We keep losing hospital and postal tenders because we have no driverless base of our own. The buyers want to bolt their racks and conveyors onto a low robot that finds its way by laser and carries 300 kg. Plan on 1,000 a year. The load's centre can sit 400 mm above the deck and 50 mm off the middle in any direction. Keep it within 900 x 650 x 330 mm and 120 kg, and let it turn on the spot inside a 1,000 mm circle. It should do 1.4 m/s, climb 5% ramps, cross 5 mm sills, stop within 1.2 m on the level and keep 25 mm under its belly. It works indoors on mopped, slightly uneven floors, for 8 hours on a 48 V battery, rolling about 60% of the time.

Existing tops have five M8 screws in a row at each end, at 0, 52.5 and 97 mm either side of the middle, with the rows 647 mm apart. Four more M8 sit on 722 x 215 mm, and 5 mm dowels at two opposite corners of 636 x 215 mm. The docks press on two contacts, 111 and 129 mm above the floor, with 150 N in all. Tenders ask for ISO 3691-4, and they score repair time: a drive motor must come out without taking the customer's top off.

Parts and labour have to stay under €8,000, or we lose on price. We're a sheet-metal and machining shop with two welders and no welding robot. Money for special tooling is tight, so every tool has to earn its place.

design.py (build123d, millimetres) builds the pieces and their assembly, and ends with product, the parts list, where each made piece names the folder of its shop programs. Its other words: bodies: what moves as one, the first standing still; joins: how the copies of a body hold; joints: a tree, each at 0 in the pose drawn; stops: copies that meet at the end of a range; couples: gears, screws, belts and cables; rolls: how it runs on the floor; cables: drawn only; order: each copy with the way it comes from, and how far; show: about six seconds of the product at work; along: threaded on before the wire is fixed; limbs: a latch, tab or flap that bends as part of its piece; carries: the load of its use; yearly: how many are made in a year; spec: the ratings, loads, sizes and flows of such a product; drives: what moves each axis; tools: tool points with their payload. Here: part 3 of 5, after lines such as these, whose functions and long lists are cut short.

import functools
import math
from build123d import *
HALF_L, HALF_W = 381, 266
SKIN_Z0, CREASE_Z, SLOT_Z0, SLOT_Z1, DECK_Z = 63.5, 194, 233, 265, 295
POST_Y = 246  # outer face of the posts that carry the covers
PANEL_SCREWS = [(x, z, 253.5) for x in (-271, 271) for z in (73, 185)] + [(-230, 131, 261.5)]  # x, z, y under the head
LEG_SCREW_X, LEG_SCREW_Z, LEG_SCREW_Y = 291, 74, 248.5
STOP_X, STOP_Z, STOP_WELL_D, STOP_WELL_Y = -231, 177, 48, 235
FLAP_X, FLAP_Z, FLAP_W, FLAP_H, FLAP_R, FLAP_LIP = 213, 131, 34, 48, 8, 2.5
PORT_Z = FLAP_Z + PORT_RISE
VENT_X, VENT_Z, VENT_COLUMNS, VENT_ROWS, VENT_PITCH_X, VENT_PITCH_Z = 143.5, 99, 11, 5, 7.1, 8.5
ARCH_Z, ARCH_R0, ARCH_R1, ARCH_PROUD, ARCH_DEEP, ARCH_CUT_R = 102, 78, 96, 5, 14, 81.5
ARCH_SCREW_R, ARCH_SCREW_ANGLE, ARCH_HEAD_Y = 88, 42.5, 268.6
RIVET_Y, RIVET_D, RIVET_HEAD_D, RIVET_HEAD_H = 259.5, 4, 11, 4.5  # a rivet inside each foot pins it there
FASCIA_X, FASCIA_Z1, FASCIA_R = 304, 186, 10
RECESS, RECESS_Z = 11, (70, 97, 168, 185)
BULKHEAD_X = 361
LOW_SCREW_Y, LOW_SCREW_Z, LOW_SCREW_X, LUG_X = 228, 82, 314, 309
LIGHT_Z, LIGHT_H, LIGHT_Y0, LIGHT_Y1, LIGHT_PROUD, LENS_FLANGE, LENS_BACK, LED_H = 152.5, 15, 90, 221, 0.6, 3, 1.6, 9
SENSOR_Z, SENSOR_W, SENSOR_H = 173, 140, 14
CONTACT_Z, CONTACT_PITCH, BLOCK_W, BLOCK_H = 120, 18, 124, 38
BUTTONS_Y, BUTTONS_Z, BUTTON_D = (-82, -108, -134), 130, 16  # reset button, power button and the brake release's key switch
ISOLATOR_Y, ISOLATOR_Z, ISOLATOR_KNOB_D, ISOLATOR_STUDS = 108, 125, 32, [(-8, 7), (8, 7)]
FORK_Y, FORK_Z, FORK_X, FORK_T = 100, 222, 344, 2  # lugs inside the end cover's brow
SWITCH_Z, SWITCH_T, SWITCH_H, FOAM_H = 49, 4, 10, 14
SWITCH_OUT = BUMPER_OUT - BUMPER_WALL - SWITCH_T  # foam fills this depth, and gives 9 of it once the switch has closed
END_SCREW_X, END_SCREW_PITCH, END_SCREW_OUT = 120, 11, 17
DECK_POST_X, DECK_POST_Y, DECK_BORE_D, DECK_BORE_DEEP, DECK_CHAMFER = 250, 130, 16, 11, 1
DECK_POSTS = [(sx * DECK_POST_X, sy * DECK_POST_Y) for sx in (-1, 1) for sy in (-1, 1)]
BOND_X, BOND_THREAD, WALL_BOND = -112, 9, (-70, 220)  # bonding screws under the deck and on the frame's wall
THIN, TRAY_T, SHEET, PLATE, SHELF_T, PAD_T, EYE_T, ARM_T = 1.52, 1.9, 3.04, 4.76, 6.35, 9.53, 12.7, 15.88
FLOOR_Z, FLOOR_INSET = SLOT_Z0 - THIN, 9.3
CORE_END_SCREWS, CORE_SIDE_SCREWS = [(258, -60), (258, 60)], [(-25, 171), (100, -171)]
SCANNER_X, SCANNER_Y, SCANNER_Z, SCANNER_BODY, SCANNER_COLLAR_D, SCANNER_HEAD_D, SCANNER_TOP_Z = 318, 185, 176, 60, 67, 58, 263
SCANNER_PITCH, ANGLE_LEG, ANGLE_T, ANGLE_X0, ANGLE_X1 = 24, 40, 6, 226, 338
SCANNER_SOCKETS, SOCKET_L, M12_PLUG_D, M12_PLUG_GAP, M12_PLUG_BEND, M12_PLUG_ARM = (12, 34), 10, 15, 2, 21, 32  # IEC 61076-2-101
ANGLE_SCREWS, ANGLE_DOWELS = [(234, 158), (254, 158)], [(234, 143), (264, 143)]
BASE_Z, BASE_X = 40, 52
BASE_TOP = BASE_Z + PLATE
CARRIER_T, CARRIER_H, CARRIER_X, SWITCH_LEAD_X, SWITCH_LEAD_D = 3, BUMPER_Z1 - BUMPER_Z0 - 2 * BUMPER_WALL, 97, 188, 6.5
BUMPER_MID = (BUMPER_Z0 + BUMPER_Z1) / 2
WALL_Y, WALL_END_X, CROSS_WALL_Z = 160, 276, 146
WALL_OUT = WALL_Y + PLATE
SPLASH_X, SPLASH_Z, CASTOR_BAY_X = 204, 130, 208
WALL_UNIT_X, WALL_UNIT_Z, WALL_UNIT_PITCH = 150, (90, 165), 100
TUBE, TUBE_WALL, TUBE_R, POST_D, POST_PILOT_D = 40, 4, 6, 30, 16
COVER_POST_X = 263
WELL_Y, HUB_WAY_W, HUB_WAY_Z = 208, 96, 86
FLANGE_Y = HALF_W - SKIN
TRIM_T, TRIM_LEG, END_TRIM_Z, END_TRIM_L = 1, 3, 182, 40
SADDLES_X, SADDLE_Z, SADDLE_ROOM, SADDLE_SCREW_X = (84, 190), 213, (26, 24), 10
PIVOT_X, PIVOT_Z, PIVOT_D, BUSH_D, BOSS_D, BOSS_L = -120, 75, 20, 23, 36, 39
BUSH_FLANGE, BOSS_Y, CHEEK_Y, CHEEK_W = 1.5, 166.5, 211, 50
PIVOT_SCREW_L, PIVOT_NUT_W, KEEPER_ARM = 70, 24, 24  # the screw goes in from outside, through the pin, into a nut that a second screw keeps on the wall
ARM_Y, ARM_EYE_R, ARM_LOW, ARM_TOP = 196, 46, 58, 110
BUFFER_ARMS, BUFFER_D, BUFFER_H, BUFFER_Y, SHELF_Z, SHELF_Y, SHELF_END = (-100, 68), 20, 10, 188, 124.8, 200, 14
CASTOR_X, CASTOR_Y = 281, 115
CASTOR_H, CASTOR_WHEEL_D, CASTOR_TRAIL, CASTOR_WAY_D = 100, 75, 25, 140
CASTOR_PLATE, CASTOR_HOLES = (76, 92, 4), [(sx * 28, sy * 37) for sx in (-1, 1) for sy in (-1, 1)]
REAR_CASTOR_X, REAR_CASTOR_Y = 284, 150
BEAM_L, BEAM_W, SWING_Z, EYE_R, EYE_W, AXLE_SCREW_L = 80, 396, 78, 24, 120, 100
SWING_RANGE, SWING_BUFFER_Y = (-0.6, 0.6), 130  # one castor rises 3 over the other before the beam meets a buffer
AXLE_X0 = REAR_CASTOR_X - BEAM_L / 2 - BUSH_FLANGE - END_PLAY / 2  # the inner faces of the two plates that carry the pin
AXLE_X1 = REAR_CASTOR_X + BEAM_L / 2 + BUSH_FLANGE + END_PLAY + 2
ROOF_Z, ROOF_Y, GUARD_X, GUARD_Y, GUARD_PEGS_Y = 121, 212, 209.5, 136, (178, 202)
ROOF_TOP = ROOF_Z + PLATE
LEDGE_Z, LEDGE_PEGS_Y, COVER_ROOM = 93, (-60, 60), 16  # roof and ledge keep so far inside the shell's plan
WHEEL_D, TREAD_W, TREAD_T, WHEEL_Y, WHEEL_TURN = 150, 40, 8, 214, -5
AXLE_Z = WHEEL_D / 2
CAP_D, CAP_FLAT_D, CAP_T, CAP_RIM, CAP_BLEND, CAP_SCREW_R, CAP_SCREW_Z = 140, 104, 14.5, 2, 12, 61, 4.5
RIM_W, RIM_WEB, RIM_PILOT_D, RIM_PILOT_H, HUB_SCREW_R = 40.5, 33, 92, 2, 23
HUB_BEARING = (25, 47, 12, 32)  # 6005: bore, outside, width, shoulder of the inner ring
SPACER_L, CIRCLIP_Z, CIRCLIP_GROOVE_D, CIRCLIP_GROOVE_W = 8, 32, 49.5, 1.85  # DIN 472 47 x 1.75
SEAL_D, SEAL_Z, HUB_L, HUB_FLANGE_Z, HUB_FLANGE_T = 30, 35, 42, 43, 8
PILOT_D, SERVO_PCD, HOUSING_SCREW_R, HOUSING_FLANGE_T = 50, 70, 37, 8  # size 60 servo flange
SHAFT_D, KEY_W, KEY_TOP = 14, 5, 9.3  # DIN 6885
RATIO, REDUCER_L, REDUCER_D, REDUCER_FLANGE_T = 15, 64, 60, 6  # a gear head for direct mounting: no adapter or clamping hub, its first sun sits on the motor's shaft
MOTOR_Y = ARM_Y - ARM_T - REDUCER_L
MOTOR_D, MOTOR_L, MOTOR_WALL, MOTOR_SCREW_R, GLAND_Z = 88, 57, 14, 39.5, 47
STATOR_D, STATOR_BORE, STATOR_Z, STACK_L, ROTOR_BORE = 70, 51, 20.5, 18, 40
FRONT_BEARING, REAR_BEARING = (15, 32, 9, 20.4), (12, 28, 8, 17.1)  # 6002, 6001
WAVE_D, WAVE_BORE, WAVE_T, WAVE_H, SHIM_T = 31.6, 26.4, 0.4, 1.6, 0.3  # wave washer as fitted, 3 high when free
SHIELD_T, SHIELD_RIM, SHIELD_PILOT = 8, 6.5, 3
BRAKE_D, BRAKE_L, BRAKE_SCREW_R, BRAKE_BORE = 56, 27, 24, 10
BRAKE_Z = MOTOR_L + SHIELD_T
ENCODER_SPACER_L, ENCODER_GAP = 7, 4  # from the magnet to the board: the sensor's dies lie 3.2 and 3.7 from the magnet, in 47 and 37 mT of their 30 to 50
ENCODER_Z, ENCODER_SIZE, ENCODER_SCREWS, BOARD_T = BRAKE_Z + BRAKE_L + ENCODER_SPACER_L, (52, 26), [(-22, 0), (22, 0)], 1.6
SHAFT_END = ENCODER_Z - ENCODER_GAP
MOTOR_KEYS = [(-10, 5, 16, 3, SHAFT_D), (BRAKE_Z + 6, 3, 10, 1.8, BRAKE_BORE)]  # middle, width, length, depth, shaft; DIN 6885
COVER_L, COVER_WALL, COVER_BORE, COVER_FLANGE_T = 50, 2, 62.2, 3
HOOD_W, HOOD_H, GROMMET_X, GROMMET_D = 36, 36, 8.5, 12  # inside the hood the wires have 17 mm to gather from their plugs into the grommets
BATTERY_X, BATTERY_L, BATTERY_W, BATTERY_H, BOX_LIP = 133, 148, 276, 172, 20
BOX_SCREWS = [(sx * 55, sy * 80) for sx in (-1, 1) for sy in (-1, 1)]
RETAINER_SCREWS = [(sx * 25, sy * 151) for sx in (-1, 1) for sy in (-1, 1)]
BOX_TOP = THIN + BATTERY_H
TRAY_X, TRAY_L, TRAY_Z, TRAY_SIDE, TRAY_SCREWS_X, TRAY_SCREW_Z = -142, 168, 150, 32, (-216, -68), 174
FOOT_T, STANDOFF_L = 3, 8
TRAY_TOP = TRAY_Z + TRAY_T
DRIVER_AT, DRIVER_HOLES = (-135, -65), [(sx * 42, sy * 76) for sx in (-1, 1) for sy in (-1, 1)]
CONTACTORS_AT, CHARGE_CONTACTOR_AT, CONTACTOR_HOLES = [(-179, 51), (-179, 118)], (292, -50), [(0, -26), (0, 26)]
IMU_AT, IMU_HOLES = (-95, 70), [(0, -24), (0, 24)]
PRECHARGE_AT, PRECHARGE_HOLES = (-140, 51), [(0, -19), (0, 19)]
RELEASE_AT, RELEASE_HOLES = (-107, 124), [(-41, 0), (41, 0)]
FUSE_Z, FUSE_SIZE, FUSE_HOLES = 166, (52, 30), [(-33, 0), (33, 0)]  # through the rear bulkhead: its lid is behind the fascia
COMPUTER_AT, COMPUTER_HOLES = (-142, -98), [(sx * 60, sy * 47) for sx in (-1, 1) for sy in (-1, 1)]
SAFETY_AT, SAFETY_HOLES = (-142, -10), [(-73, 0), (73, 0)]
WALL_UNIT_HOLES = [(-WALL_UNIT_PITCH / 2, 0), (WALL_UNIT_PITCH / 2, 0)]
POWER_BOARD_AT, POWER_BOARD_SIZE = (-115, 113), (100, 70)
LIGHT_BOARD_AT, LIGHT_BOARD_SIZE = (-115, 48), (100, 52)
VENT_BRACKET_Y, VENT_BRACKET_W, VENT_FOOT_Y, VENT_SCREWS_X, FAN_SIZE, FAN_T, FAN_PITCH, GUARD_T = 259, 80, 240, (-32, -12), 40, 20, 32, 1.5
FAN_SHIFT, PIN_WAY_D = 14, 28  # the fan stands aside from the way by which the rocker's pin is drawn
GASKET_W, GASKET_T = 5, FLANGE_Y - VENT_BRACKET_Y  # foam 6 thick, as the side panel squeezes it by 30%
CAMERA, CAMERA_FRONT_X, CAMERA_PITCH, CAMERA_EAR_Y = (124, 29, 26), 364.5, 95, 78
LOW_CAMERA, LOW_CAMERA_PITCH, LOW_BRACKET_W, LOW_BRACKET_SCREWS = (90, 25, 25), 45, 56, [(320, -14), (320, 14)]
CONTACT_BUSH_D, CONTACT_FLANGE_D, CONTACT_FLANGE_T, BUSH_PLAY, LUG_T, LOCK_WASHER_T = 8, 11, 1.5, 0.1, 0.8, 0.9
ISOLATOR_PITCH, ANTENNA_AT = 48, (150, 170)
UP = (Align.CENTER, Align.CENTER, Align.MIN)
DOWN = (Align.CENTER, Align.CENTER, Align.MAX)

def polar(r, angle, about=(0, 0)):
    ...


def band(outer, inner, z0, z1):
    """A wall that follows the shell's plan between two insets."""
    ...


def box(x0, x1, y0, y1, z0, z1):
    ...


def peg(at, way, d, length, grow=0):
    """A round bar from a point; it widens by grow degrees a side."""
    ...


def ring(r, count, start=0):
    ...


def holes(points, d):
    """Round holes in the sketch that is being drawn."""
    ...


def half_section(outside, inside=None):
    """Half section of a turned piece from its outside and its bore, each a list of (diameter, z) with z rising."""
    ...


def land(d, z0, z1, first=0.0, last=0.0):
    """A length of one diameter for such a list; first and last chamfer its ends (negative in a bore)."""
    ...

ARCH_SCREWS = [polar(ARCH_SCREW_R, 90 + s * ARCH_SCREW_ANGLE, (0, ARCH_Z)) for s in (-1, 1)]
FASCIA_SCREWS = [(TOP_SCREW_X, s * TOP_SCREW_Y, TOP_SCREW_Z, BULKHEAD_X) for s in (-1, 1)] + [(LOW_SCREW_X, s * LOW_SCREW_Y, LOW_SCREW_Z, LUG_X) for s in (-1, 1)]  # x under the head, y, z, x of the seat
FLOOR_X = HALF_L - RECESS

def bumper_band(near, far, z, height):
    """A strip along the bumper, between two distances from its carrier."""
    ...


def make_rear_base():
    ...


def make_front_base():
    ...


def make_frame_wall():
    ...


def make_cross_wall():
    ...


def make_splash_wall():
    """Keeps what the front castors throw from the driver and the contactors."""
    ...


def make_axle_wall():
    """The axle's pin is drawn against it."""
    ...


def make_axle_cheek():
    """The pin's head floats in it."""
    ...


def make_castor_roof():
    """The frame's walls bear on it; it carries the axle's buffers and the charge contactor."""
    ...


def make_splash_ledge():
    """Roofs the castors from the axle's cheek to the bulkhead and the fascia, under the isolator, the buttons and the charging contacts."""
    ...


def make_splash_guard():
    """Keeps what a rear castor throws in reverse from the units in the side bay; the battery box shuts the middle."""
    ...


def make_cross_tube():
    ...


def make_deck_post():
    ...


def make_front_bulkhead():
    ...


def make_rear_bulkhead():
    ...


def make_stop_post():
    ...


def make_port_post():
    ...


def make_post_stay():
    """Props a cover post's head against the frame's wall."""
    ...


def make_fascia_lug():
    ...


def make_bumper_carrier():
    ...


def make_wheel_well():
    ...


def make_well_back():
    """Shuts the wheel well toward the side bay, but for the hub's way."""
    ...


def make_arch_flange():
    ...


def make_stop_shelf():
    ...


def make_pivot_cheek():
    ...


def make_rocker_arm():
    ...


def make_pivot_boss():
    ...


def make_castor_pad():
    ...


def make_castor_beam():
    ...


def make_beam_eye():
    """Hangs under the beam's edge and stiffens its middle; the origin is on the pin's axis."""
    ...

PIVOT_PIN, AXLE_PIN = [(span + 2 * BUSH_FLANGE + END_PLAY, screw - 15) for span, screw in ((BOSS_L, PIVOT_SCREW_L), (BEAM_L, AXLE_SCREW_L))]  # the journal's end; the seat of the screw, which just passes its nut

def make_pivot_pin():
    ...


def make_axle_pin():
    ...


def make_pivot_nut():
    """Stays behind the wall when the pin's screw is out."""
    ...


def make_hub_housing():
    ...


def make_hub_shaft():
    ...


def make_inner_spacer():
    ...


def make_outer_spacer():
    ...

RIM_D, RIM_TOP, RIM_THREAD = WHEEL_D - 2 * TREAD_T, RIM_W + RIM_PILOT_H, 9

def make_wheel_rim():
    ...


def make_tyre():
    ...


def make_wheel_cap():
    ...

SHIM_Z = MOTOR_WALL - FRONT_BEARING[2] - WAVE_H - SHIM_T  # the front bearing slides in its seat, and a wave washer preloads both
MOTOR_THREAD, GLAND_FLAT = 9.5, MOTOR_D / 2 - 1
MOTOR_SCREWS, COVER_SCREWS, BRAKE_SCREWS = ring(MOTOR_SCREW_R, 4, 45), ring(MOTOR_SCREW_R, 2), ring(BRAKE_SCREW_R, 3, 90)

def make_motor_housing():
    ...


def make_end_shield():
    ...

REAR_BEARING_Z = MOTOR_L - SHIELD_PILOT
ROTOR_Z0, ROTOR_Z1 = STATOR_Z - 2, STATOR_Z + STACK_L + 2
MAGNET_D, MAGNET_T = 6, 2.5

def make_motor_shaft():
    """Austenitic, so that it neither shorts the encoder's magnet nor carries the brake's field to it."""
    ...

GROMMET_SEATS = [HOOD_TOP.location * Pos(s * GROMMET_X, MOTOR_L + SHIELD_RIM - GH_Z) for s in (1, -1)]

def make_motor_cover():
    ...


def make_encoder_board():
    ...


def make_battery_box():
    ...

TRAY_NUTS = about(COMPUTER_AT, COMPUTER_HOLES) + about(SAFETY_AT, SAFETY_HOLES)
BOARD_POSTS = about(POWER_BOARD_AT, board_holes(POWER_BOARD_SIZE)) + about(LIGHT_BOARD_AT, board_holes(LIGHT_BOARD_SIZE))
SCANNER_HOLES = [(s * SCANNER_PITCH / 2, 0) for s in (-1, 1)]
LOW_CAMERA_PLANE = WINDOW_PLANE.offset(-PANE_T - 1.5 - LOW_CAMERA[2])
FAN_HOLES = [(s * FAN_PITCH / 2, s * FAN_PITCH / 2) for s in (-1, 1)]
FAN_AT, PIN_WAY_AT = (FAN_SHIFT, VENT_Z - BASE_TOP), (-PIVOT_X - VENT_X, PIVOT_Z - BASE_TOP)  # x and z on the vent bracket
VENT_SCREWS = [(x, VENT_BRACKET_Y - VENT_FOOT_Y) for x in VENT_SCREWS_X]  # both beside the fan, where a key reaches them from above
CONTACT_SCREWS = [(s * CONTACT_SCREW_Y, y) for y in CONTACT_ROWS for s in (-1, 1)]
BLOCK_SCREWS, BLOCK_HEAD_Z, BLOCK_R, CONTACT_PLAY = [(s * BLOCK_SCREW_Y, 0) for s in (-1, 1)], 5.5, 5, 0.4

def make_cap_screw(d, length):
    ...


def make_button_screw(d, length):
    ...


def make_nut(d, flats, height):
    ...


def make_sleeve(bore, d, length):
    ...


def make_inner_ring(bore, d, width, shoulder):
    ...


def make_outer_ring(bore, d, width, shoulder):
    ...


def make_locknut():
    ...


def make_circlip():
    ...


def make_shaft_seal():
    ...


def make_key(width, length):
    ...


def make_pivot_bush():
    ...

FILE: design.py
def make_buffer():
    with BuildPart() as buffer:
        revolve(half_section(land(6, -6, 0, 0.6) + land(BUFFER_D, 0, BUFFER_H)), Axis.Z)
    return buffer.part


def make_gland():
    with BuildPart() as gland:
        revolve(half_section(land(12, -8, 5.5) + land(16.7, 5.5, 17) + [(12, 22)], land(7, -8, 22)), Axis.Z)
        add(make_nut(7, 15, 3.5))
    return gland.part


def make_grommet():
    with BuildPart() as grommet:
        revolve(half_section(land(15, -4, -2, 0.6) + land(GROMMET_D, -2, 0) + land(15, 0, 2, 0, 0.6), land(4.5, -4, 2)), Axis.Z)
    return grommet.part


def make_lead_bush():
    with BuildPart() as bush:
        revolve(half_section(land(SWITCH_LEAD_D + 0.6, -CARRIER_T, 0, 0.4) + land(9.5, 0, 1.5), land(3, -CARRIER_T, 1.5)), Axis.Z)
    return bush.part


def make_push_rivet():
    """z = 0 is under its head; the split end springs open behind the wheel well."""
    grip = ARCH_CUT_R + THIN - ARCH_R0
    with BuildPart() as rivet:
        revolve(half_section([(RIVET_D - 1, -grip - 4), (RIVET_D + 0.8, -grip - 0.8), (RIVET_D + 0.8, -grip)] + land(RIVET_D, -grip, 0) + land(RIVET_HEAD_D, 0, RIVET_HEAD_H)), Axis.Z)
        fillet(rivet.edges().group_by(Axis.Z)[-1], RIVET_HEAD_H - 1)
        with Locations((0, 0, -1)):
            Box(1.4, 2 * RIVET_D, 2 * grip, align=DOWN, mode=Mode.SUBTRACT)
    return rivet.part


def make_edge_trim(opening, t):
    """Channel round an opening in a plate that lies between z = 0 and t."""
    _, length, height, r = opening
    with BuildPart() as trim:
        for z, reach, depth in ((-TRIM_T, TRIM_LEG, TRIM_T), (0, 0, t), (t, TRIM_LEG, TRIM_T)):
            with BuildSketch(Plane.XY.offset(z)):
                RectangleRounded(length + 2 * reach, height + 2 * reach, r + reach)
                RectangleRounded(length - 2 * TRIM_T, height - 2 * TRIM_T, r - TRIM_T, mode=Mode.SUBTRACT)
            extrude(amount=depth)
    return trim.part


def make_end_trim():
    with BuildPart() as trim:
        add(box(-TRIM_LEG, TRIM_T, 0, END_TRIM_L, -TRIM_T, PLATE + TRIM_T))
        add(box(-TRIM_LEG, 0, 0, END_TRIM_L, 0, PLATE), mode=Mode.SUBTRACT)
    return trim.part


def make_cable_saddle():
    width, height = SADDLE_ROOM
    with BuildPart() as saddle:
        with BuildSketch(Plane.YZ):
            with Locations((0, FOOT_T + height / 2)):
                RectangleRounded(width + 4, height + 2 * FOOT_T, 3)
                RectangleRounded(width, height, 2, mode=Mode.SUBTRACT)
        extrude(amount=3, both=True)
        with BuildSketch():
            with Locations((SADDLE_SCREW_X / 2 + 1.5, 0)):
                RectangleRounded(SADDLE_SCREW_X + 7, 10, 2)
            holes([(SADDLE_SCREW_X, 0)], 4.5)
        extrude(amount=FOOT_T)
    return saddle.part


def make_wave_washer():
    rise = (WAVE_H - WAVE_T) / 2
    rims = [Edge.make_spline([(*polar(d / 2, a), rise + rise * math.cos(math.radians(3 * a))) for a in range(0, 360, 10)], periodic=True) for d in (WAVE_BORE, WAVE_D)]
    with BuildPart() as washer:
        extrude(Face.make_surface_from_curves(*rims), amount=WAVE_T, dir=(0, 0, 1))
    return washer.part


def make_ring_terminal():
    with BuildPart() as terminal:
        with BuildSketch():
            Circle(4)
            Rectangle(10, 4, align=(Align.MIN, Align.CENTER))
            holes([(0, 0)], 4.3)
        extrude(amount=LUG_T)
        add(peg((8, 0, 2.7), (1, 0, 0), 5.2, 10))
    return terminal.part


def make_bond_tab():
    with BuildPart() as tab:  # DIN 46244, with the lead's receptacle on it
        with BuildSketch():
            Circle(4)
            Rectangle(8, 6.3, align=(Align.MIN, Align.CENTER))
            holes([(0, 0)], 4.3)
        extrude(amount=LUG_T)
        add(box(6, 18, -4, 4, 0.4, 5))
    return tab.part


# ---------------------------------------------------------------- Bought: castors and drive units

CASTOR_DROP = CASTOR_H - CASTOR_WHEEL_D / 2


def make_castor_plate():
    with BuildPart() as plate:
        with BuildSketch():
            RectangleRounded(*CASTOR_PLATE[:2], 8)
            holes(CASTOR_HOLES, 9)
        extrude(amount=-CASTOR_PLATE[2])
        revolve(half_section(land(36, -16, -13) + land(24, -13, -8) + land(50, -8, -CASTOR_PLATE[2])), Axis.Z)  # king pin and upper race
    return plate.part


def make_castor_fork():
    with BuildPart() as fork:
        revolve(half_section(land(52, -21, -8.05, 2)), Axis.Z)
        revolve(half_section(land(36.1, -16.05, -12.95) + land(24.1, -12.95, -8)), Axis.Z, mode=Mode.SUBTRACT)
        with BuildSketch(Plane.XZ):
            Polygon((-20, -20), (CASTOR_TRAIL - 10, -CASTOR_DROP - 6), (CASTOR_TRAIL + 12, -CASTOR_DROP), (22, -20), align=None)
            with Locations((CASTOR_TRAIL, -CASTOR_DROP)):
                Circle(13)
        extrude(amount=6.8, both=True)
        add(peg((CASTOR_TRAIL, -10, -CASTOR_DROP), (0, 1, 0), 12.1, 20), mode=Mode.SUBTRACT)
    return fork.part


def make_castor_wheels():
    with BuildPart() as pair:
        revolve(half_section(land(CASTOR_WHEEL_D, -27, -7, 2, 2) + land(12, -7, 7) + land(CASTOR_WHEEL_D, 7, 27, 2, 2)), Axis.Z)
        for s in (-1, 1):
            with BuildSketch(Plane.XY.offset(s * 27)):
                Circle(28)
                Circle(11, mode=Mode.SUBTRACT)
            extrude(amount=-s * 3, mode=Mode.SUBTRACT)
    return pair.part


def make_reducer_housing():
    """z = 0 is the motor's flange, +z points to the wheel."""
    with BuildPart() as housing:
        revolve(half_section(land(84, 0, REDUCER_FLANGE_T) + land(REDUCER_D, REDUCER_FLANGE_T, REDUCER_L) + land(PILOT_D - 0.03, REDUCER_L, REDUCER_L + 3, 0, 0.5)), Axis.Z)
        with BuildSketch(Plane.XY.offset(REDUCER_L)):
            RectangleRounded(REDUCER_D, REDUCER_D, 5)
            holes(ring(SERVO_PCD / 2, 4, 45), 5)
        extrude(amount=-10)
        revolve(half_section(land(PILOT_D, 0, 3.2) + land(44, 3.2, 7) + land(52.5, 7, 48) + land(20.1, 48, REDUCER_L + 3)), Axis.Z, mode=Mode.SUBTRACT)
        with Locations(*ring(SERVO_PCD / 2, 4)):
            Cylinder(5.5 / 2, REDUCER_FLANGE_T, align=UP, mode=Mode.SUBTRACT)
    return housing.part


def make_reducer_sun():
    with BuildPart() as sun:
        revolve(half_section(land(26, 3.5, 20), land(SHAFT_D, 3.5, 20, -0.5)), Axis.Z)
        add(box(0, KEY_TOP, -KEY_W / 2, KEY_W / 2, 0, 20), mode=Mode.SUBTRACT)
    return sun.part


def make_reducer_carrier():
    """The first stage, 3:1, lies round the sun; the second, 5:1, is drawn as one with the carriers."""
    with BuildPart() as carrier:
        revolve(half_section(land(48, 21, 47.95) + land(20, 47.95, REDUCER_L + 3.05) + land(24, REDUCER_L + 3.05, REDUCER_L + 4) + land(SHAFT_D, REDUCER_L + 4, REDUCER_L + 35, 0, 0.5)), Axis.Z)
        with Locations(*[(x, y, 21) for x, y in ring(19.6, 3)]):  # planets
            Cylinder(6.4, 13, align=DOWN)
        with BuildSketch(Plane.YZ.offset(4)):  # key
            with Locations((0, REDUCER_L + 21)):
                SlotOverall(25, KEY_W, rotation=90)
        extrude(amount=KEY_W)
    return carrier.part


def make_stator():
    with BuildPart() as stack:
        add(make_sleeve(STATOR_BORE, STATOR_D, STACK_L))
        with PolarLocations(STATOR_BORE / 2, 18):
            Box(2.4, 1.2, STACK_L, align=UP, mode=Mode.SUBTRACT)
    return stack.part


def make_windings():
    with BuildPart() as windings:
        for z0, z1, first, last in ((-5, 0, 1.5, 0), (STACK_L, STACK_L + 5, 0, 1.5)):
            revolve(half_section(land(STATOR_D - 4, z0, z1, first, last), land(STATOR_BORE + 2.6, z0, z1, -first, -last)), Axis.Z)
        with Locations((0, 0, -5), (0, 0, STACK_L + 5)):
            with PolarLocations(30, 18):
                Box(9, 1, 7.5, mode=Mode.SUBTRACT)
    return windings.part


def make_rotor():
    with BuildPart() as rotor:
        add(make_sleeve(ROTOR_BORE, STATOR_BORE - 1.2, ROTOR_Z1 - ROTOR_Z0))
        with PolarLocations(STATOR_BORE / 2 - 0.6, 20):
            Box(5.4, 0.5, ROTOR_Z1 - ROTOR_Z0, align=UP, mode=Mode.SUBTRACT)
    return rotor.part


def make_brake_body():
    with BuildPart() as body:  # coil, springs and armature plate
        revolve(half_section(land(BRAKE_D - 1, 5, 8) + land(BRAKE_D, 8, BRAKE_L, 0, 0.6), land(17, 5, BRAKE_L)), Axis.Z)
        with Locations(*BRAKE_SCREWS):
            Cylinder(2.75, 5, align=UP)
            Hole(1.6)
        with Locations(*[(x, y, BRAKE_L) for x, y in ENCODER_SCREWS]):
            Hole(1.5, 7)
    return body.part


def make_brake_disc():
    with BuildPart() as disc:
        revolve(half_section(land(40, 0, 5) + land(16, 5, 12), land(BRAKE_BORE, 0, 12)), Axis.Z)
        add(box(0, BRAKE_BORE / 2 + 1.4, -1.5, 1.5, 0, 12), mode=Mode.SUBTRACT)
    return disc.part

# ---------------------------------------------------------------- Bought: electric units

def footed(length, width, height, screws, fins=0):
    """A case on a foot with M4 clearance holes; fins run along x on its top."""
    reach = [max(max(abs(p[k]) for p in screws) * 2 + 12, size) for k, size in enumerate((length, width))]
    with BuildPart() as case:
        with BuildSketch():
            RectangleRounded(*reach, 3)
            holes(screws, 4.5)
        extrude(amount=FOOT_T)
        with BuildSketch():
            RectangleRounded(length, width, 3)
        extrude(amount=height)
        if fins:
            with Locations((0, 0, height)):
                with GridLocations(0, 6, 1, fins):
                    Box(0.55 * length, 3, 10, mode=Mode.SUBTRACT)
    return case.part


def sockets(points, z, size=(10, 12, 6)):
    """Keyed sockets with their plugs, on the case that is being built."""
    with Locations(*[(x, y, z) for x, y in points]):
        Box(*size, align=UP)


DRIVER_H, COMPUTER_H, SAFETY_H, WALL_UNIT_H, IMU_H, CONTACTOR_H, FUSE_H, PRECHARGE_H, RELEASE_H, PLUG_H = 34, 44, 40, 24, 18, 44, 24, 15, 30, 6
WALL_UNIT_L, RESISTOR_PORT, AERIAL_PORTS = 88, (35, 0), [(20, 0), (4, 20)]
WALL_UNIT_PORTS = {"in": (-36, 22), "a": (-22, 22), "b": (-8, 22)}
DRIVER_PORTS = {"left motor": (44, -50), "left encoder": (44, -30), "right motor": (44, 30), "right encoder": (44, 50), "plus": (-44, 56), "minus": (-44, 38), "resistor": (44, 0), "enable": (-44, -45), "bus": (-44, -25), "release": (44, 15)}
FUSE_PORTS, PRECHARGE_PORTS, RELEASE_PORTS = {"load": (18, 0), "battery": (0, 0), "charge": (-18, 0)}, {"in": (0, 9), "out": (0, -9)}, {"safety": (-20, 0), "out": (0, 0), "key": (20, 0)}
COMPUTER_PORTS = {name: (-56 + 16 * k, 32 * s) for s, row in ((1, ("supply", "safety", "lights", "imu", "driver", "router", "battery", "power")), (-1, ("camera", "low camera", "front scanner", "rear scanner"))) for k, name in enumerate(row)}
SAFETY_PORTS = {name: (-56 + 14 * k, 13 * s) for s, row in ((1, ("release", "supply", "contactor 1", "contactor 2", "driver", "right stop", "charge contactor", "rear bumper", "right encoder")), (-1, ("spare", "front bumper", "front scanner", "computer", "left stop", "rear scanner", "reset", "charging socket", "left encoder"))) for k, name in enumerate(row)}


def make_driver():
    with BuildPart() as driver:
        add(footed(110, 140, DRIVER_H, DRIVER_HOLES, 19))
        sockets(DRIVER_PORTS.values(), DRIVER_H, (12, 15, PLUG_H))
    return driver.part


def make_computer():
    with BuildPart() as computer:
        add(footed(140, 84, COMPUTER_H, COMPUTER_HOLES, 7))
        sockets(COMPUTER_PORTS.values(), COMPUTER_H)
    return computer.part


def make_safety_controller():
    with BuildPart() as controller:
        add(footed(132, 46, SAFETY_H, SAFETY_HOLES))
        sockets(SAFETY_PORTS.values(), SAFETY_H)
    return controller.part


def make_converter():
    with BuildPart() as converter:
        add(footed(WALL_UNIT_L, 60, WALL_UNIT_H, WALL_UNIT_HOLES, 5))
        sockets(WALL_UNIT_PORTS.values(), WALL_UNIT_H)
    return converter.part


def make_router():
    with BuildPart() as router:
        add(footed(WALL_UNIT_L, 60, WALL_UNIT_H, WALL_UNIT_HOLES))
        sockets(WALL_UNIT_PORTS.values(), WALL_UNIT_H)
        with Locations(*[(x, y, WALL_UNIT_H) for x, y in AERIAL_PORTS]):
            Cylinder(4, PLUG_H, align=UP)
    return router.part


def make_resistor():
    with BuildPart() as resistor:
        add(footed(WALL_UNIT_L, 36, WALL_UNIT_H, WALL_UNIT_HOLES, 5))
        sockets([RESISTOR_PORT], WALL_UNIT_H)
    return resistor.part


def make_imu():
    with BuildPart() as imu:
        add(footed(36, 36, IMU_H, IMU_HOLES))
        sockets([(0, 0)], IMU_H)
    return imu.part


def make_contactor():
    with BuildPart() as contactor:
        with BuildSketch():
            SlotCenterToCenter(CONTACTOR_HOLES[1][1] * 2, 13, rotation=90)
            holes(CONTACTOR_HOLES, 4.5)
        extrude(amount=FOOT_T)
        Cylinder(19.5, CONTACTOR_H, align=UP)
        with Locations(*[(0, s * 11, CONTACTOR_H) for s in (-1, 1)]):  # studs under their boots
            Cylinder(6, PLUG_H, align=UP)
        sockets([(12, 0)], CONTACTOR_H, (7, 8, PLUG_H))
    return contactor.part


def make_fuse_holder():
    with BuildPart() as holder:
        with BuildSketch():
            RectangleRounded(2 * FUSE_HOLES[1][0] + 12, FUSE_SIZE[1] + 8, 5)
            holes(FUSE_HOLES, 4.5)
        extrude(amount=FOOT_T)
        with BuildSketch(Plane.XY.offset(-FUSE_H)):  # body and lid
            RectangleRounded(*FUSE_SIZE, 3)
        extrude(amount=FUSE_H + FOOT_T + 2)
        with Locations(*[(x, y, -FUSE_H) for x, y in FUSE_PORTS.values()]):  # studs under their boots
            Cylinder(5.5, PLUG_H, align=DOWN)
    return holder.part


def make_precharge_resistor():
    with BuildPart() as resistor:
        add(footed(16, 28, PRECHARGE_H, PRECHARGE_HOLES))
        sockets(PRECHARGE_PORTS.values(), PRECHARGE_H, (5, 5, PLUG_H))
    return resistor.part


def make_brake_release():
    with BuildPart() as unit:
        add(footed(70, 44, RELEASE_H, RELEASE_HOLES))
        sockets(RELEASE_PORTS.values(), RELEASE_H)
    return unit.part


BATTERY_PLUG_Z, PLUG_GRIP = 112, 0.02


def make_battery():
    with BuildPart() as battery:
        with BuildSketch(Plane.XY.offset(4)):
            RectangleRounded(BATTERY_L, BATTERY_W, 6)
        extrude(amount=BATTERY_H - 4)
        with GridLocations(0, 220, 1, 2):  # rubber rails
            Box(BATTERY_L - 16, 24, 4, align=UP)
        for s in (-1, 1):  # grips
            add(box(-50, 50, s * 104, s * 122, BATTERY_H - 16, BATTERY_H), mode=Mode.SUBTRACT)
        with Locations((BATTERY_L / 2, 0, BATTERY_PLUG_Z)):
            add(box(-26, 0, -28, 28, -10, BATTERY_H), mode=Mode.SUBTRACT)  # well for the plug, open to the top
            add(box(-21, -5, -24, 24, -24, -10), mode=Mode.SUBTRACT)  # socket
    return battery.part


def make_battery_plug():
    with BuildPart() as plug:
        add(box(-21 - PLUG_GRIP, -5 + PLUG_GRIP, -24 - PLUG_GRIP, 24 + PLUG_GRIP, -24, -10))
        add(box(-24, 14, -26, 26, -10, 10))
        with BuildSketch(Plane.YZ.offset(-14)):  # pull handle
            with Locations((0, 30)):
                RectangleRounded(48, 50, 8)
                RectangleRounded(36, 38, 4, mode=Mode.SUBTRACT)
        extrude(amount=6)
    return plug.part


def make_scanner():
    collar = SLOT_Z0 - SCANNER_Z
    with BuildPart() as scanner:
        with BuildSketch():
            RectangleRounded(SCANNER_BODY, SCANNER_BODY, 13, rotation=45)
        extrude(amount=FLOOR_Z - SCANNER_Z - 1)
        revolve(half_section(land(SCANNER_COLLAR_D, collar - 3, collar + 13, 0, 1) + [(SCANNER_HEAD_D + 1, collar + 15)] + land(SCANNER_HEAD_D, collar + 15, SCANNER_TOP_Z - SCANNER_Z, 0, 1.5)[1:]), Axis.Z)
        for x, y in SCANNER_HOLES:
            add(peg((x, y, 0), (0, 0, 1), 4, 8), mode=Mode.SUBTRACT)
        for z in SCANNER_SOCKETS:  # M12: supply, safety outputs and field selection; Ethernet. They face the side bay
            add(peg((0, 0, z), (-1, -1, 0), 12, SCANNER_BODY / 2 + SOCKET_L))
    return scanner.part


def make_scanner_plug():
    """z = 0 is the front of its coupling nut; the cable leaves along x."""
    with BuildPart() as plug:
        revolve(half_section(land(M12_PLUG_D, 0, 11, 0.5, 0.5) + land(M12_PLUG_D - 1.5, 11, M12_PLUG_BEND + 7, 0, 2)), Axis.Z)
        add(peg((0, 0, M12_PLUG_BEND), (1, 0, 0), 11, M12_PLUG_ARM, -2))
        Cylinder(6, SOCKET_L - M12_PLUG_GAP, align=UP, mode=Mode.SUBTRACT)
    return plug.part


def make_camera(size, pitch, thread):
    """z = 0 is its back."""
    with BuildPart() as camera:
        with BuildSketch():
            RectangleRounded(size[0], size[1], size[1] / 2 - 2)
        extrude(amount=size[2])
        with Locations(*[(k * size[0] / 8, 0, size[2]) for k in (-3, -1.4, 1.4, 3)]):  # lenses
            Hole(4, 0.8)
        for s in (-1, 1):
            add(peg((s * pitch / 2, 0, 0), (0, 0, 1), thread, 6), mode=Mode.SUBTRACT)
        Box(11, 6, 8, align=DOWN)  # USB-C plug
    return camera.part


def make_fan():
    with BuildPart() as fan:
        with BuildSketch():
            RectangleRounded(FAN_SIZE, FAN_SIZE, 3.4)
            Circle(18.7, mode=Mode.SUBTRACT)
            with GridLocations(FAN_PITCH, FAN_PITCH, 2, 2):
                Circle(1.75, mode=Mode.SUBTRACT)
        extrude(amount=FAN_T)
        Cylinder(11, FAN_T - 0.5, align=UP)
        with PolarLocations(14.7, 3):  # struts
            Box(9, 3.5, 2.5, align=UP)
        with PolarLocations(14, 7):
            with Locations(Location((0, 0, 11), (50, 0, 0))):
                Box(7, 13, 1)
    return fan.part


def make_fan_guard():
    with BuildPart() as guard:
        with BuildSketch():
            for r in (18.5, 12.5, 6.5):
                Circle(r)
                Circle(r - 1.5, mode=Mode.SUBTRACT)
            for angle in (45, -45):
                SlotCenterToCenter(FAN_PITCH * math.sqrt(2), 1.5, rotation=angle)
            with GridLocations(FAN_PITCH, FAN_PITCH, 2, 2):
                Circle(3.2)
                Circle(1.75, mode=Mode.SUBTRACT)
        extrude(amount=GUARD_T)
    return guard.part


def make_fan_gasket():
    """Laid round the vent bracket's face, and past the pin's way."""
    half, low, high = VENT_BRACKET_W / 2, FAN_AT[1] - FAN_SIZE / 2 - 4, FAN_AT[1] + FAN_SIZE / 2 + 4
    x, z = (v + PIN_WAY_D / 2 for v in PIN_WAY_AT)
    with BuildPart() as gasket:
        with BuildSketch(Plane.XZ):
            for w, mode in ((0, Mode.ADD), (GASKET_W, Mode.SUBTRACT)):
                Polygon((x + w, low + w), (half - w, low + w), (half - w, high - w), (w - half, high - w), (w - half, z + w), (x + w, z + w), align=None, mode=mode)
        extrude(amount=GASKET_T)
    return gasket.part


def make_speaker():
    with BuildPart() as speaker:
        revolve(half_section([(40, 0), (40, 1), (32.6, 3), (17, 3), (17, 5.5)]), Axis.Z)
        revolve(half_section([(34.8, 0), (12, 2)]), Axis.Z, mode=Mode.SUBTRACT)
    return speaker.part


def make_antenna():
    with BuildPart() as antenna:
        Box(80, 14, 1.2, align=UP)
        sockets([(0, 0)], 1.2, (6, 6, 2))
    return antenna.part


def make_led_strip():
    with BuildPart() as strip:
        add(band(RECESS + 2, RECESS + 4, LIGHT_Z - LED_H / 2, LIGHT_Z + LED_H / 2))
        add(box(FASCIA_X, 400, LIGHT_Y0 + 6, LIGHT_Y1 - 7, 0, 300), mode=Mode.INTERSECT)
    return strip.part


def make_ribbon_switch():
    return bumper_band(SWITCH_OUT, SWITCH_OUT + SWITCH_T, SWITCH_Z, SWITCH_H)


def make_bumper_foam():
    with BuildPart() as foam:
        add(bumper_band(0, SWITCH_OUT, SWITCH_Z, FOAM_H))
        add(peg((SWITCH_LEAD_X, HALF_W, BUMPER_MID + 1), (0, 1, 0), 5, SWITCH_OUT), mode=Mode.SUBTRACT)  # for the switch's lead
    return foam.part


STOP_RISE, STOP_TRAVEL, STOP_DEEP, STOP_PITCH = 39, 5, 47, 10
STOP_PORTS = {"safety": (STOP_PITCH / 2, 0), "release in": (-STOP_PITCH, 12), "release out": (-STOP_PITCH, -12)}


def make_stop_body():
    with BuildPart() as body:
        revolve(half_section(land(22, -13, 0) + land(29.5, 0, 11, 0, 1)), Axis.Z)
        add(peg((0, 0, 11), (0, 0, -1), 18.2, 6 + STOP_TRAVEL), mode=Mode.SUBTRACT)
    return body.part


def make_stop_head():
    with BuildPart() as head:
        revolve(half_section(land(18, STOP_TRAVEL, 20) + land(37, 20, STOP_RISE)), Axis.Z)
        fillet(head.edges().group_by(Axis.Z)[-1], 2.5)
    return head.part


def make_stop_contacts():
    with BuildPart() as contacts:
        with Locations((0, 0, -13)):
            Box(29.5, 29.5, 6, align=DOWN)
        with Locations(*[(k * STOP_PITCH, 0, -19) for k in (-1, 0, 1)]):  # one block for the brake release, two for the safety controller
            Box(9.7, 38, STOP_DEEP - 19, align=DOWN)
    return contacts.part


def make_push_button():
    with BuildPart() as button:
        revolve(half_section(land(10, -32, -24) + land(BUTTON_D, -24, 0) + land(18, 0, 1.5, 0, 0.5) + land(12, 1.5, 2)), Axis.Z)
    return button.part


def make_key_switch():
    """With its key drawn."""
    with BuildPart() as switch:
        revolve(half_section(land(10, -32, -24) + land(BUTTON_D, -24, 0) + land(19, 0, 4, 0, 1) + land(12, 4, 5)), Axis.Z)
        with Locations((0, 0, 5)):
            Box(1.6, 7, 15, align=DOWN, mode=Mode.SUBTRACT)
    return switch.part


def make_panel_socket(mouth):
    with BuildPart() as socket:
        revolve(half_section(land(14, -28, -18) + land(22, -18, 0) + land(27, 0, 9, 0, 1)), Axis.Z)
        with Locations((0, 0, 9)):
            Box(*mouth, 12, align=DOWN, mode=Mode.SUBTRACT)
    return socket.part


def make_isolator():
    with BuildPart() as isolator:
        with BuildSketch():
            RectangleRounded(ISOLATOR_PITCH + 12, 38, 6)
            holes([(s * ISOLATOR_PITCH / 2, 0) for s in (-1, 1)], 4.5)
        extrude(amount=FOOT_T)
        revolve(half_section(land(34, -26, 0) + land(ISOLATOR_KNOB_D, 0, 11, 0, 1)), Axis.Z)
        with Locations((0, 0, 11)):
            Box(7, ISOLATOR_KNOB_D - 4, 7, align=UP)
        with Locations(*[(x, y, -26) for x, y in ISOLATOR_STUDS]):
            Cylinder(5, PLUG_H, align=DOWN)
    return isolator.part


# ---------------------------------------------------------------- Where everything sits

X, Y, Z = Vector(1, 0, 0), Vector(0, 1, 0), Vector(0, 0, 1)
SIDES = (-1, 1)  # left (the near side), right
HALF_TURN = Rot(0, 0, 180)


def at(point, way=Z, x=None):
    """A place whose z axis points along way."""
    return Location(Plane(point, x or (Y if abs(way.X) > 0.9 else X), way))


def both(*places):
    """The places, and the same on the other side or end."""
    return [*places, *(HALF_TURN * p for p in places)]


def on(places, points, z=0.0, flip=False):
    """Places at points of each given place's xy plane, z above it."""
    return [p * Location((x, y, z), (180 * flip, 0, 0)) for p in places for x, y in points]


def lifted(places, z, flip=False):
    return on(places, [(0, 0)], z, flip)


def upright(y, t):
    """A plate in the xz plane on both sides, its inner face at y."""
    return [at((0, -y, 0), -Y), at((0, y + t, 0), -Y)]


def axle(y, turn=0):
    """On the drive axis of both sides, pointing outward."""
    return both(at((0, -y, AXLE_Z), -Y) * Rot(0, 0, turn))


def pivot(y, outward=1):
    return [at((PIVOT_X, s * y, PIVOT_Z), Y * s * outward) for s in SIDES]


def rear(x, y, z):
    return at((x, y, z), X)


ENDS = both(Location())  # rear, front; or left, right
HUBS, HUB_SHAFTS, WHEELS = axle(ARM_Y), axle(ARM_Y, WHEEL_TURN), axle(WHEEL_Y, WHEEL_TURN)
REDUCERS, CAPS = axle(MOTOR_Y), lifted(WHEELS, RIM_W)
MOTORS = both(at((0, -MOTOR_Y, AXLE_Z), Y, -X))
ROTORS = [p * HALF_TURN for p in MOTORS]
COVERS = lifted(MOTORS, MOTOR_L + SHIELD_RIM)
CASTORS = [Pos(x, s * y, CASTOR_H) for x, y in ((-CASTOR_X, CASTOR_Y), (REAR_CASTOR_X, REAR_CASTOR_Y)) for s in SIDES]  # front left, front right, rear left, rear right
BEAM_EDGES = [at((REAR_CASTOR_X + s * BEAM_L / 2, 0, SWING_Z), X * s, Y * s) for s in SIDES]
PIVOT_NUTS = [at((PIVOT_X, s * WALL_Y, PIVOT_Z), Y * -s, Z) for s in SIDES] + [at((AXLE_X0 - PLATE, 0, SWING_Z), -X, Z)]  # left, right, rear
LIGHTS = both(Location(), Location((0, 0, 2 * LIGHT_Z), (180, 0, 0)))
END_BLOCKS = both(*[at((0, -HALF_W, BUMPER_MID), -Y, X * s) for s in SIDES])
STOPS = both(at((STOP_X, -STOP_WELL_Y, STOP_Z), -Y))
PORTS, FLAPS = both(at((FLAP_X, -POST_Y, PORT_Z), -Y)), both(at((FLAP_X, -HALF_W, FLAP_Z), -Y))
SCANNERS = both(Pos(SCANNER_X, -SCANNER_Y, SCANNER_Z))
SCANNER_PLUGS = [p * at((*polar(SCANNER_BODY / 2 + M12_PLUG_GAP, 225), z), -X - Y, Y - X) for p in SCANNERS for z in SCANNER_SOCKETS]
VENTS = [Pos(VENT_X, -VENT_BRACKET_Y, BASE_TOP), HALF_TURN * Pos(VENT_X, -VENT_BRACKET_Y, BASE_TOP), HALF_TURN * Pos(-VENT_X, -VENT_BRACKET_Y, BASE_TOP)]  # two fans, the speaker
VENT_SEATS = [p * at((FAN_AT[0], SHEET, FAN_AT[1]), Y, -X) for p in VENTS]
CAMERA_SEAT = HALF_TURN * rear(BULKHEAD_X, 0, SENSOR_Z)
UPPER_CAMERA = CAMERA_SEAT * Pos(0, 0, CAMERA_FRONT_X - CAMERA[2] - BULKHEAD_X)
LOWER_CAMERA = HALF_TURN * Location(LOW_CAMERA_PLANE)
BLOCK = rear(BULKHEAD_X, 0, CONTACT_Z)
BUTTONS = [rear(FLOOR_X, y, BUTTONS_Z) for y in BUTTONS_Y]
ISOLATOR = rear(BULKHEAD_X, ISOLATOR_Y, ISOLATOR_Z)
BOX = Pos(BATTERY_X, 0, BASE_TOP)
BATTERY_PLUG = BOX * Pos(BATTERY_L / 2, 0, THIN + BATTERY_PLUG_Z)
DRIVER, IMU, PRECHARGE, RELEASE = (Pos(*p, BASE_TOP) for p in (DRIVER_AT, IMU_AT, PRECHARGE_AT, RELEASE_AT))
CONTACTORS = [Pos(*p, BASE_TOP) for p in CONTACTORS_AT] + [Pos(*CHARGE_CONTACTOR_AT, ROOF_TOP)]
FUSE, COMPUTER, SAFETY = rear(BULKHEAD_X, 0, FUSE_Z), Pos(*COMPUTER_AT, TRAY_TOP), Pos(*SAFETY_AT, TRAY_TOP)
CONVERTER_24, CONVERTER_12, RESISTOR, ROUTER = WALL_UNITS = [at((WALL_UNIT_X, s * WALL_OUT, z), Y * s, X * e) for s in SIDES for z, e in zip(WALL_UNIT_Z, (1, s))]
POWER_BOARD, LIGHT_BOARD = (Pos(*p, TRAY_Z + STANDOFF_L) for p in (POWER_BOARD_AT, LIGHT_BOARD_AT))
ANTENNAS = both(at((ANTENNA_AT[0], -FLANGE_Y, ANTENNA_AT[1]), Y))
BONDS = [at((BOND_X, 0, SLOT_Z1), -Z, -X), at((WALL_BOND[0], -WALL_Y, WALL_BOND[1]), Y)]  # on seats that are masked from the coat
WALLS, TRAY = upright(WALL_Y, PLATE), Pos(TRAY_X, 0, TRAY_Z)
SADDLES = [at((x, s * WALL_OUT, SADDLE_Z), Y * s) for s in SIDES for x in SADDLES_X]
CONTACT_BUSHES = on([BLOCK], CONTACT_SCREWS, -BUSH_PLAY)
LUGS = lifted(CONTACT_BUSHES[::2], -CONTACT_FLANGE_T, True)
LOCK_WASHERS = lifted(LUGS, LUG_T) + lifted(CONTACT_BUSHES[1::2], -CONTACT_FLANGE_T, True)

# Screws: name -> kind, diameter, length, places. Each has a nylon locking patch (DIN 267-28) on its thread, which is drawn plain
SCREWS = {
    "Deck screw": ("ISO4762", 8, 35, on([Location()], DECK_POSTS, DECK_Z - DECK_BORE_DEEP)),
    "Panel screw": ("ISO7380", 4, 12, both(*[at((x, -y, z), -Y) for x, z, y in PANEL_SCREWS[:4]])),
    "Long panel screw": ("ISO7380", 4, 20, both(*[at((x, -y, z), -Y) for x, z, y in PANEL_SCREWS[4:]])),
    "Leg screw": ("ISO7380", 4, 8, both(*[at((LEG_SCREW_X, s * LEG_SCREW_Y, LEG_SCREW_Z), Y * s) for s in SIDES])),
    "Fork screw": ("ISO7380", 4, 8, both(*[Pos(FORK_X, s * FORK_Y, FORK_Z + FORK_T + 0.17) for s in SIDES])),
    "Fascia screw": ("ISO7380", 4, 10, both(*[rear(x, y, z) for x, y, z, _ in FASCIA_SCREWS])),
    "Arch screw": ("ISO7380", 4, 10, both(*[at((x, -ARCH_HEAD_Y, z), -Y) for x, z in ARCH_SCREWS])),
    "End block screw": ("ISO4762", 3, 20, on(END_BLOCKS, [(END_SCREW_X, s * END_SCREW_PITCH / 2) for s in SIDES], END_SCREW_OUT)),
    "Slot screw": ("ISO7380", 4, 8, on(ENDS, CORE_END_SCREWS + CORE_SIDE_SCREWS, SLOT_Z0 + THIN)),
    "Cap screw": ("ISO7380", 4, 12, on(CAPS, ring(CAP_SCREW_R, 6), CAP_SCREW_Z)),
    "Wheel screw": ("ISO4762", 6, 16, on(WHEELS, ring(HUB_SCREW_R, 6), RIM_TOP)),
    "Hub screw": ("ISO4762", 6, 20, on(HUBS, ring(HOUSING_SCREW_R, 4), HOUSING_FLANGE_T)),
    "Reducer screw": ("ISO4762", 5, 35, on(HUBS, ring(SERVO_PCD / 2, 4, 45), HOUSING_FLANGE_T)),
    "Motor screw": ("ISO4762", 5, 14, on(REDUCERS, ring(SERVO_PCD / 2, 4), REDUCER_FLANGE_T)),
    "Shield screw": ("ISO4762", 4, 14, on(COVERS, MOTOR_SCREWS)),
    "Motor cover screw": ("ISO4762", 4, 8, on(COVERS, COVER_SCREWS, COVER_FLANGE_T)),
    "Brake screw": ("ISO4762", 3, 35, on(MOTORS, BRAKE_SCREWS, BRAKE_Z + BRAKE_L)),
    "Encoder screw": ("ISO4762", 3, 14, on(MOTORS, ENCODER_SCREWS, ENCODER_Z + BOARD_T)),
    "Pivot screw": ("ISO4762", 8, PIVOT_SCREW_L, lifted(pivot(WALL_OUT), PIVOT_PIN[1])),
    "Axle screw": ("ISO4762", 8, AXLE_SCREW_L, lifted([rear(AXLE_X0, 0, SWING_Z)], AXLE_PIN[1])),
    "Keeper screw": ("ISO7380", 4, 14, on(PIVOT_NUTS, [(KEEPER_ARM, 0)], PAD_T)),
    "Castor screw": ("ISO4762", 8, 12, on(CASTORS, CASTOR_HOLES, -CASTOR_PLATE[2], True)),
    "Box screw": ("ISO7380", 4, 6, on([BOX], BOX_SCREWS, THIN)),
    "Retainer screw": ("ISO4762", 4, 8, on([BOX], RETAINER_SCREWS, BOX_TOP + SHEET)),
    "Tray screw": ("ISO4762", 5, 8, [at((x, s * WALL_OUT, TRAY_SCREW_Z), Y * s) for s in SIDES for x in TRAY_SCREWS_X]),
    "Floor unit screw": ("ISO4762", 4, 8, on([DRIVER], DRIVER_HOLES, FOOT_T) + on([IMU], IMU_HOLES, FOOT_T) + on(CONTACTORS, CONTACTOR_HOLES, FOOT_T) + on([PRECHARGE], PRECHARGE_HOLES, FOOT_T) + on([RELEASE], RELEASE_HOLES, FOOT_T)),
    "Tray unit screw": ("ISO4762", 4, 8, on([Location()], TRAY_NUTS, TRAY_TOP + FOOT_T)),
    "Wall unit screw": ("ISO4762", 4, 8, on(WALL_UNITS, WALL_UNIT_HOLES, FOOT_T)),
    "Board screw": ("ISO4762", 3, 6, on([Location()], BOARD_POSTS, TRAY_Z + STANDOFF_L + BOARD_T)),
    "Bond screw": ("ISO4762", 4, 6, lifted(BONDS, LUG_T)),
    "Saddle screw": ("ISO4762", 4, 8, on(SADDLES, [(SADDLE_SCREW_X, 0)], FOOT_T)),
    "Scanner screw": ("ISO4762", 4, 12, on(SCANNERS, SCANNER_HOLES, -ANGLE_T, True)),
    "Bracket screw": ("ISO4762", 4, 10, both(*[at((x, -WALL_OUT - ANGLE_T, z), -Y) for x, z in ANGLE_SCREWS])),
    "Camera screw": ("ISO7380", 4, 6, on([UPPER_CAMERA], [(s * CAMERA_PITCH / 2, 0) for s in SIDES], -TRAY_T, True)),
    "Camera bracket screw": ("ISO7380", 4, 6, on([CAMERA_SEAT], [(s * CAMERA_EAR_Y, 0) for s in SIDES], TRAY_T) + on([HALF_TURN], LOW_BRACKET_SCREWS, BASE_TOP + TRAY_T)),
    "Low camera screw": ("ISO7380", 3, 6, on([LOWER_CAMERA], [(s * LOW_CAMERA_PITCH / 2, 0) for s in SIDES], -TRAY_T, True)),
    "Vent screw": ("ISO4762", 4, 8, on(VENTS, VENT_SCREWS, SHEET)),
    "Fan screw": ("ISO4762", 3, 25, on(VENT_SEATS[:2], [(-x, y) for x, y in FAN_HOLES], FAN_T + GUARD_T)),
    "Block screw": ("ISO4762", 4, 10, on([BLOCK], BLOCK_SCREWS, BLOCK_HEAD_Z)),
    "Fuse screw": ("ISO7380", 4, 8, on([FUSE], FUSE_HOLES, FOOT_T)),
    "Isolator screw": ("ISO7380", 4, 8, on([ISOLATOR], [(s * ISOLATOR_PITCH / 2, 0) for s in SIDES], FOOT_T)),
}


def copies(piece, places):
    return [place * piece for place in places]


def screws(name):
    kind, d, length, places = SCREWS[name]
    return copies((make_cap_screw if kind == "ISO4762" else make_button_screw)(d, length), places)


if __name__ == "__main__":
    HUB_BEARINGS = [p * Pos(0, 0, z) for p in HUBS for z in (0, HUB_BEARING[2] + SPACER_L)]
    FRONT_BEARINGS, REAR_BEARINGS = lifted(MOTORS, MOTOR_WALL - FRONT_BEARING[2]), lifted(MOTORS, REAR_BEARING_Z)
    DRIVE_KEYS, BRAKE_KEYS = ([p * at((d / 2 - depth, 0, z), X, Z) for p in ROTORS] for z, _, _, depth, d in MOTOR_KEYS)
    assembly = Compound(children=[
        Pos(0, 0, BASE_Z) * make_rear_base(),  # Rear base-1
        HALF_TURN * Pos(0, 0, BASE_Z) * make_front_base(),  # Front base-1
        *copies(make_frame_wall(), WALLS),  # Frame wall
        *copies(make_cross_wall(), both(rear(BASE_X, 0, BASE_TOP))),  # Cross wall
        HALF_TURN * rear(SPLASH_X, 0, BASE_TOP) * make_splash_wall(),  # Splash wall-1
        rear(AXLE_X0 - PLATE, 0, 0) * make_axle_wall(),  # Axle wall-1
        rear(AXLE_X1, 0, 0) * make_axle_cheek(),  # Axle cheek-1
        Pos(0, 0, ROOF_Z) * make_castor_roof(),  # Castor roof-1
        Pos(0, 0, LEDGE_Z) * make_splash_ledge(),  # Splash ledge-1
        *copies(make_splash_guard(), [at((GUARD_X + SHEET / 2, 0, 0), X * s, Y * s) for s in SIDES]),  # Splash guard
        *copies(make_cross_tube(), both(Pos(DECK_POST_X, 0, FLOOR_Z - TUBE / 2))),  # Cross tube
        *copies(make_deck_post(), on([Location()], DECK_POSTS, FLOOR_Z)),  # Deck post
        Pos(BULKHEAD_X, 0, 0) * make_rear_bulkhead(),  # Rear bulkhead-1
        HALF_TURN * Pos(BULKHEAD_X, 0, 0) * make_front_bulkhead(),  # Front bulkhead-1
        *copies(make_stop_shelf(), [at((PIVOT_X, s * WALL_OUT, SHELF_Z + SHELF_T / 2), Z * s) for s in SIDES]),  # Stop shelf
        *copies(make_pivot_cheek(), on(upright(CHEEK_Y, PAD_T), [(PIVOT_X, PIVOT_Z)])),  # Pivot cheek
        *copies(make_wheel_well(), both(at((0, -WELL_Y, 0), -Y))),  # Wheel well
        *copies(make_well_back(), both(at((0, THIN - WELL_Y, 0), -Y))),  # Well back
        *copies(make_arch_flange(), both(at((0, PLATE - FLANGE_Y, 0), -Y))),  # Arch flange
        *copies(make_bumper_carrier(), both(Pos(0, 0, BUMPER_MID))),  # Bumper carrier
        *copies(make_stop_post(), both(at((0, -POST_Y, 0), Y, -X))),  # Stop post
        *copies(make_port_post(), both(at((0, PLATE - POST_Y, 0), -Y))),  # Port post
        *copies(make_post_stay(), both(*[Pos(s * (COVER_POST_X + WALL_END_X) / 2, (PLATE - POST_Y - WALL_OUT) / 2, FLOOR_Z - PLATE) for s in SIDES])),  # Post stay
        *copies(make_fascia_lug(), both(*[rear(LUG_X - PLATE, s * LOW_SCREW_Y, LOW_SCREW_Z) for s in SIDES])),  # Fascia lug

        *copies(make_buffer(), [at((PIVOT_X + x, s * BUFFER_Y, SHELF_Z), -Z) for s in SIDES for x in BUFFER_ARMS] + [at((REAR_CASTOR_X, s * SWING_BUFFER_Y, ROOF_Z), -Z) for s in SIDES]),  # Buffer
        *copies(make_pivot_pin(), pivot(WALL_OUT)),  # Pivot pin
        rear(AXLE_X0, 0, SWING_Z) * make_axle_pin(),  # Axle pin-1
        *copies(make_pivot_nut(), PIVOT_NUTS),  # Pivot nut
        Pos(REAR_CASTOR_X, 0, CASTOR_H) * make_castor_beam(),  # Castor beam-1
        *copies(make_beam_eye(), lifted(BEAM_EDGES, -EYE_T)),  # Beam eye
        *copies(make_pivot_bush(), BEAM_EDGES),  # Axle bush
        *copies(make_rocker_arm(), upright(ARM_Y - ARM_T, ARM_T)),  # Rocker arm
        *copies(make_pivot_boss(), pivot(BOSS_Y)),  # Pivot boss
        *copies(make_castor_pad(), [at((-CASTOR_X, s * CASTOR_Y, CASTOR_H), Z, X * s) for s in SIDES]),  # Castor pad
        *copies(make_pivot_bush(), pivot(BOSS_Y, -1)),  # Inner bush
        *copies(make_pivot_bush(), pivot(BOSS_Y + BOSS_L)),  # Outer bush
        *copies(make_castor_plate(), CASTORS),  # Castor plate
        *copies(make_castor_fork(), CASTORS),  # Castor fork
        *copies(make_castor_wheels(), [p * at((CASTOR_TRAIL, 0, -CASTOR_DROP), Y) for p in CASTORS]),  # Castor wheels
        *copies(make_hub_housing(), HUBS),  # Hub housing
        *copies(make_inner_ring(*HUB_BEARING), HUB_BEARINGS),  # Hub bearing inner
        *copies(make_outer_ring(*HUB_BEARING), HUB_BEARINGS),  # Hub bearing outer
        *copies(make_inner_spacer(), lifted(HUBS, HUB_BEARING[2])),  # Inner spacer
        *copies(make_outer_spacer(), lifted(HUBS, HUB_BEARING[2])),  # Outer spacer
        *copies(make_circlip(), lifted(HUBS, CIRCLIP_Z)),  # Circlip
        *copies(make_shaft_seal(), lifted(HUBS, SEAL_Z + 7, True)),  # Shaft seal
        *copies(make_hub_shaft(), HUB_SHAFTS),  # Hub shaft
        *copies(make_locknut(), lifted(HUB_SHAFTS, -7)),  # Locknut
        *copies(make_wheel_rim(), WHEELS),  # Wheel rim
        *copies(make_tyre(), WHEELS),  # Tyre
        *copies(make_wheel_cap(), CAPS),  # Wheel cap
        *copies(make_reducer_housing(), REDUCERS),  # Reducer housing
        *copies(make_reducer_sun(), REDUCERS),  # Reducer sun
        *copies(make_reducer_carrier(), axle(MOTOR_Y, WHEEL_TURN)),  # Reducer carrier
        *copies(make_motor_housing(), MOTORS),  # Motor housing
        *copies(make_stator(), lifted(MOTORS, STATOR_Z)),  # Stator
        *copies(make_windings(), lifted(MOTORS, STATOR_Z)),  # Windings
        *copies(make_rotor(), lifted(ROTORS, ROTOR_Z0)),  # Rotor
        *copies(make_motor_shaft(), ROTORS),  # Motor shaft
        *copies(make_key(*MOTOR_KEYS[0][1:3]), DRIVE_KEYS),  # Drive key
        *copies(make_key(*MOTOR_KEYS[1][1:3]), BRAKE_KEYS),  # Brake key
        *copies(make_sleeve(0, MAGNET_D, MAGNET_T), lifted(ROTORS, SHAFT_END - MAGNET_T)),  # Encoder magnet
        *copies(make_inner_ring(*FRONT_BEARING), FRONT_BEARINGS),  # Front bearing inner
        *copies(make_outer_ring(*FRONT_BEARING), FRONT_BEARINGS),  # Front bearing outer
        *copies(make_sleeve(26, 31.9, SHIM_T), lifted(MOTORS, SHIM_Z)),  # Shim
        *copies(make_wave_washer(), lifted(MOTORS, SHIM_Z + SHIM_T)),  # Wave washer
        *copies(make_inner_ring(*REAR_BEARING), REAR_BEARINGS),  # Rear bearing inner
        *copies(make_outer_ring(*REAR_BEARING), REAR_BEARINGS),  # Rear bearing outer
        *copies(make_end_shield(), lifted(MOTORS, MOTOR_L)),  # End shield
        *copies(make_brake_body(), lifted(MOTORS, BRAKE_Z)),  # Brake body
        *copies(make_brake_disc(), lifted(ROTORS, BRAKE_Z)),  # Brake disc
        *copies(make_sleeve(3.2, 6, ENCODER_SPACER_L), on(MOTORS, ENCODER_SCREWS, BRAKE_Z + BRAKE_L)),  # Board spacer
        *copies(make_encoder_board(), lifted(MOTORS, ENCODER_Z)),  # Encoder board
        *copies(make_motor_cover(), COVERS),  # Motor cover
        *copies(make_grommet(), [p * seat for p in COVERS for seat in GROMMET_SEATS]),  # Grommet
        *copies(make_gland(), [p * at((0, GLAND_FLAT, GLAND_Z), Y) for p in MOTORS]),  # Gland
        BOX * make_battery_box(),  # Battery box-1
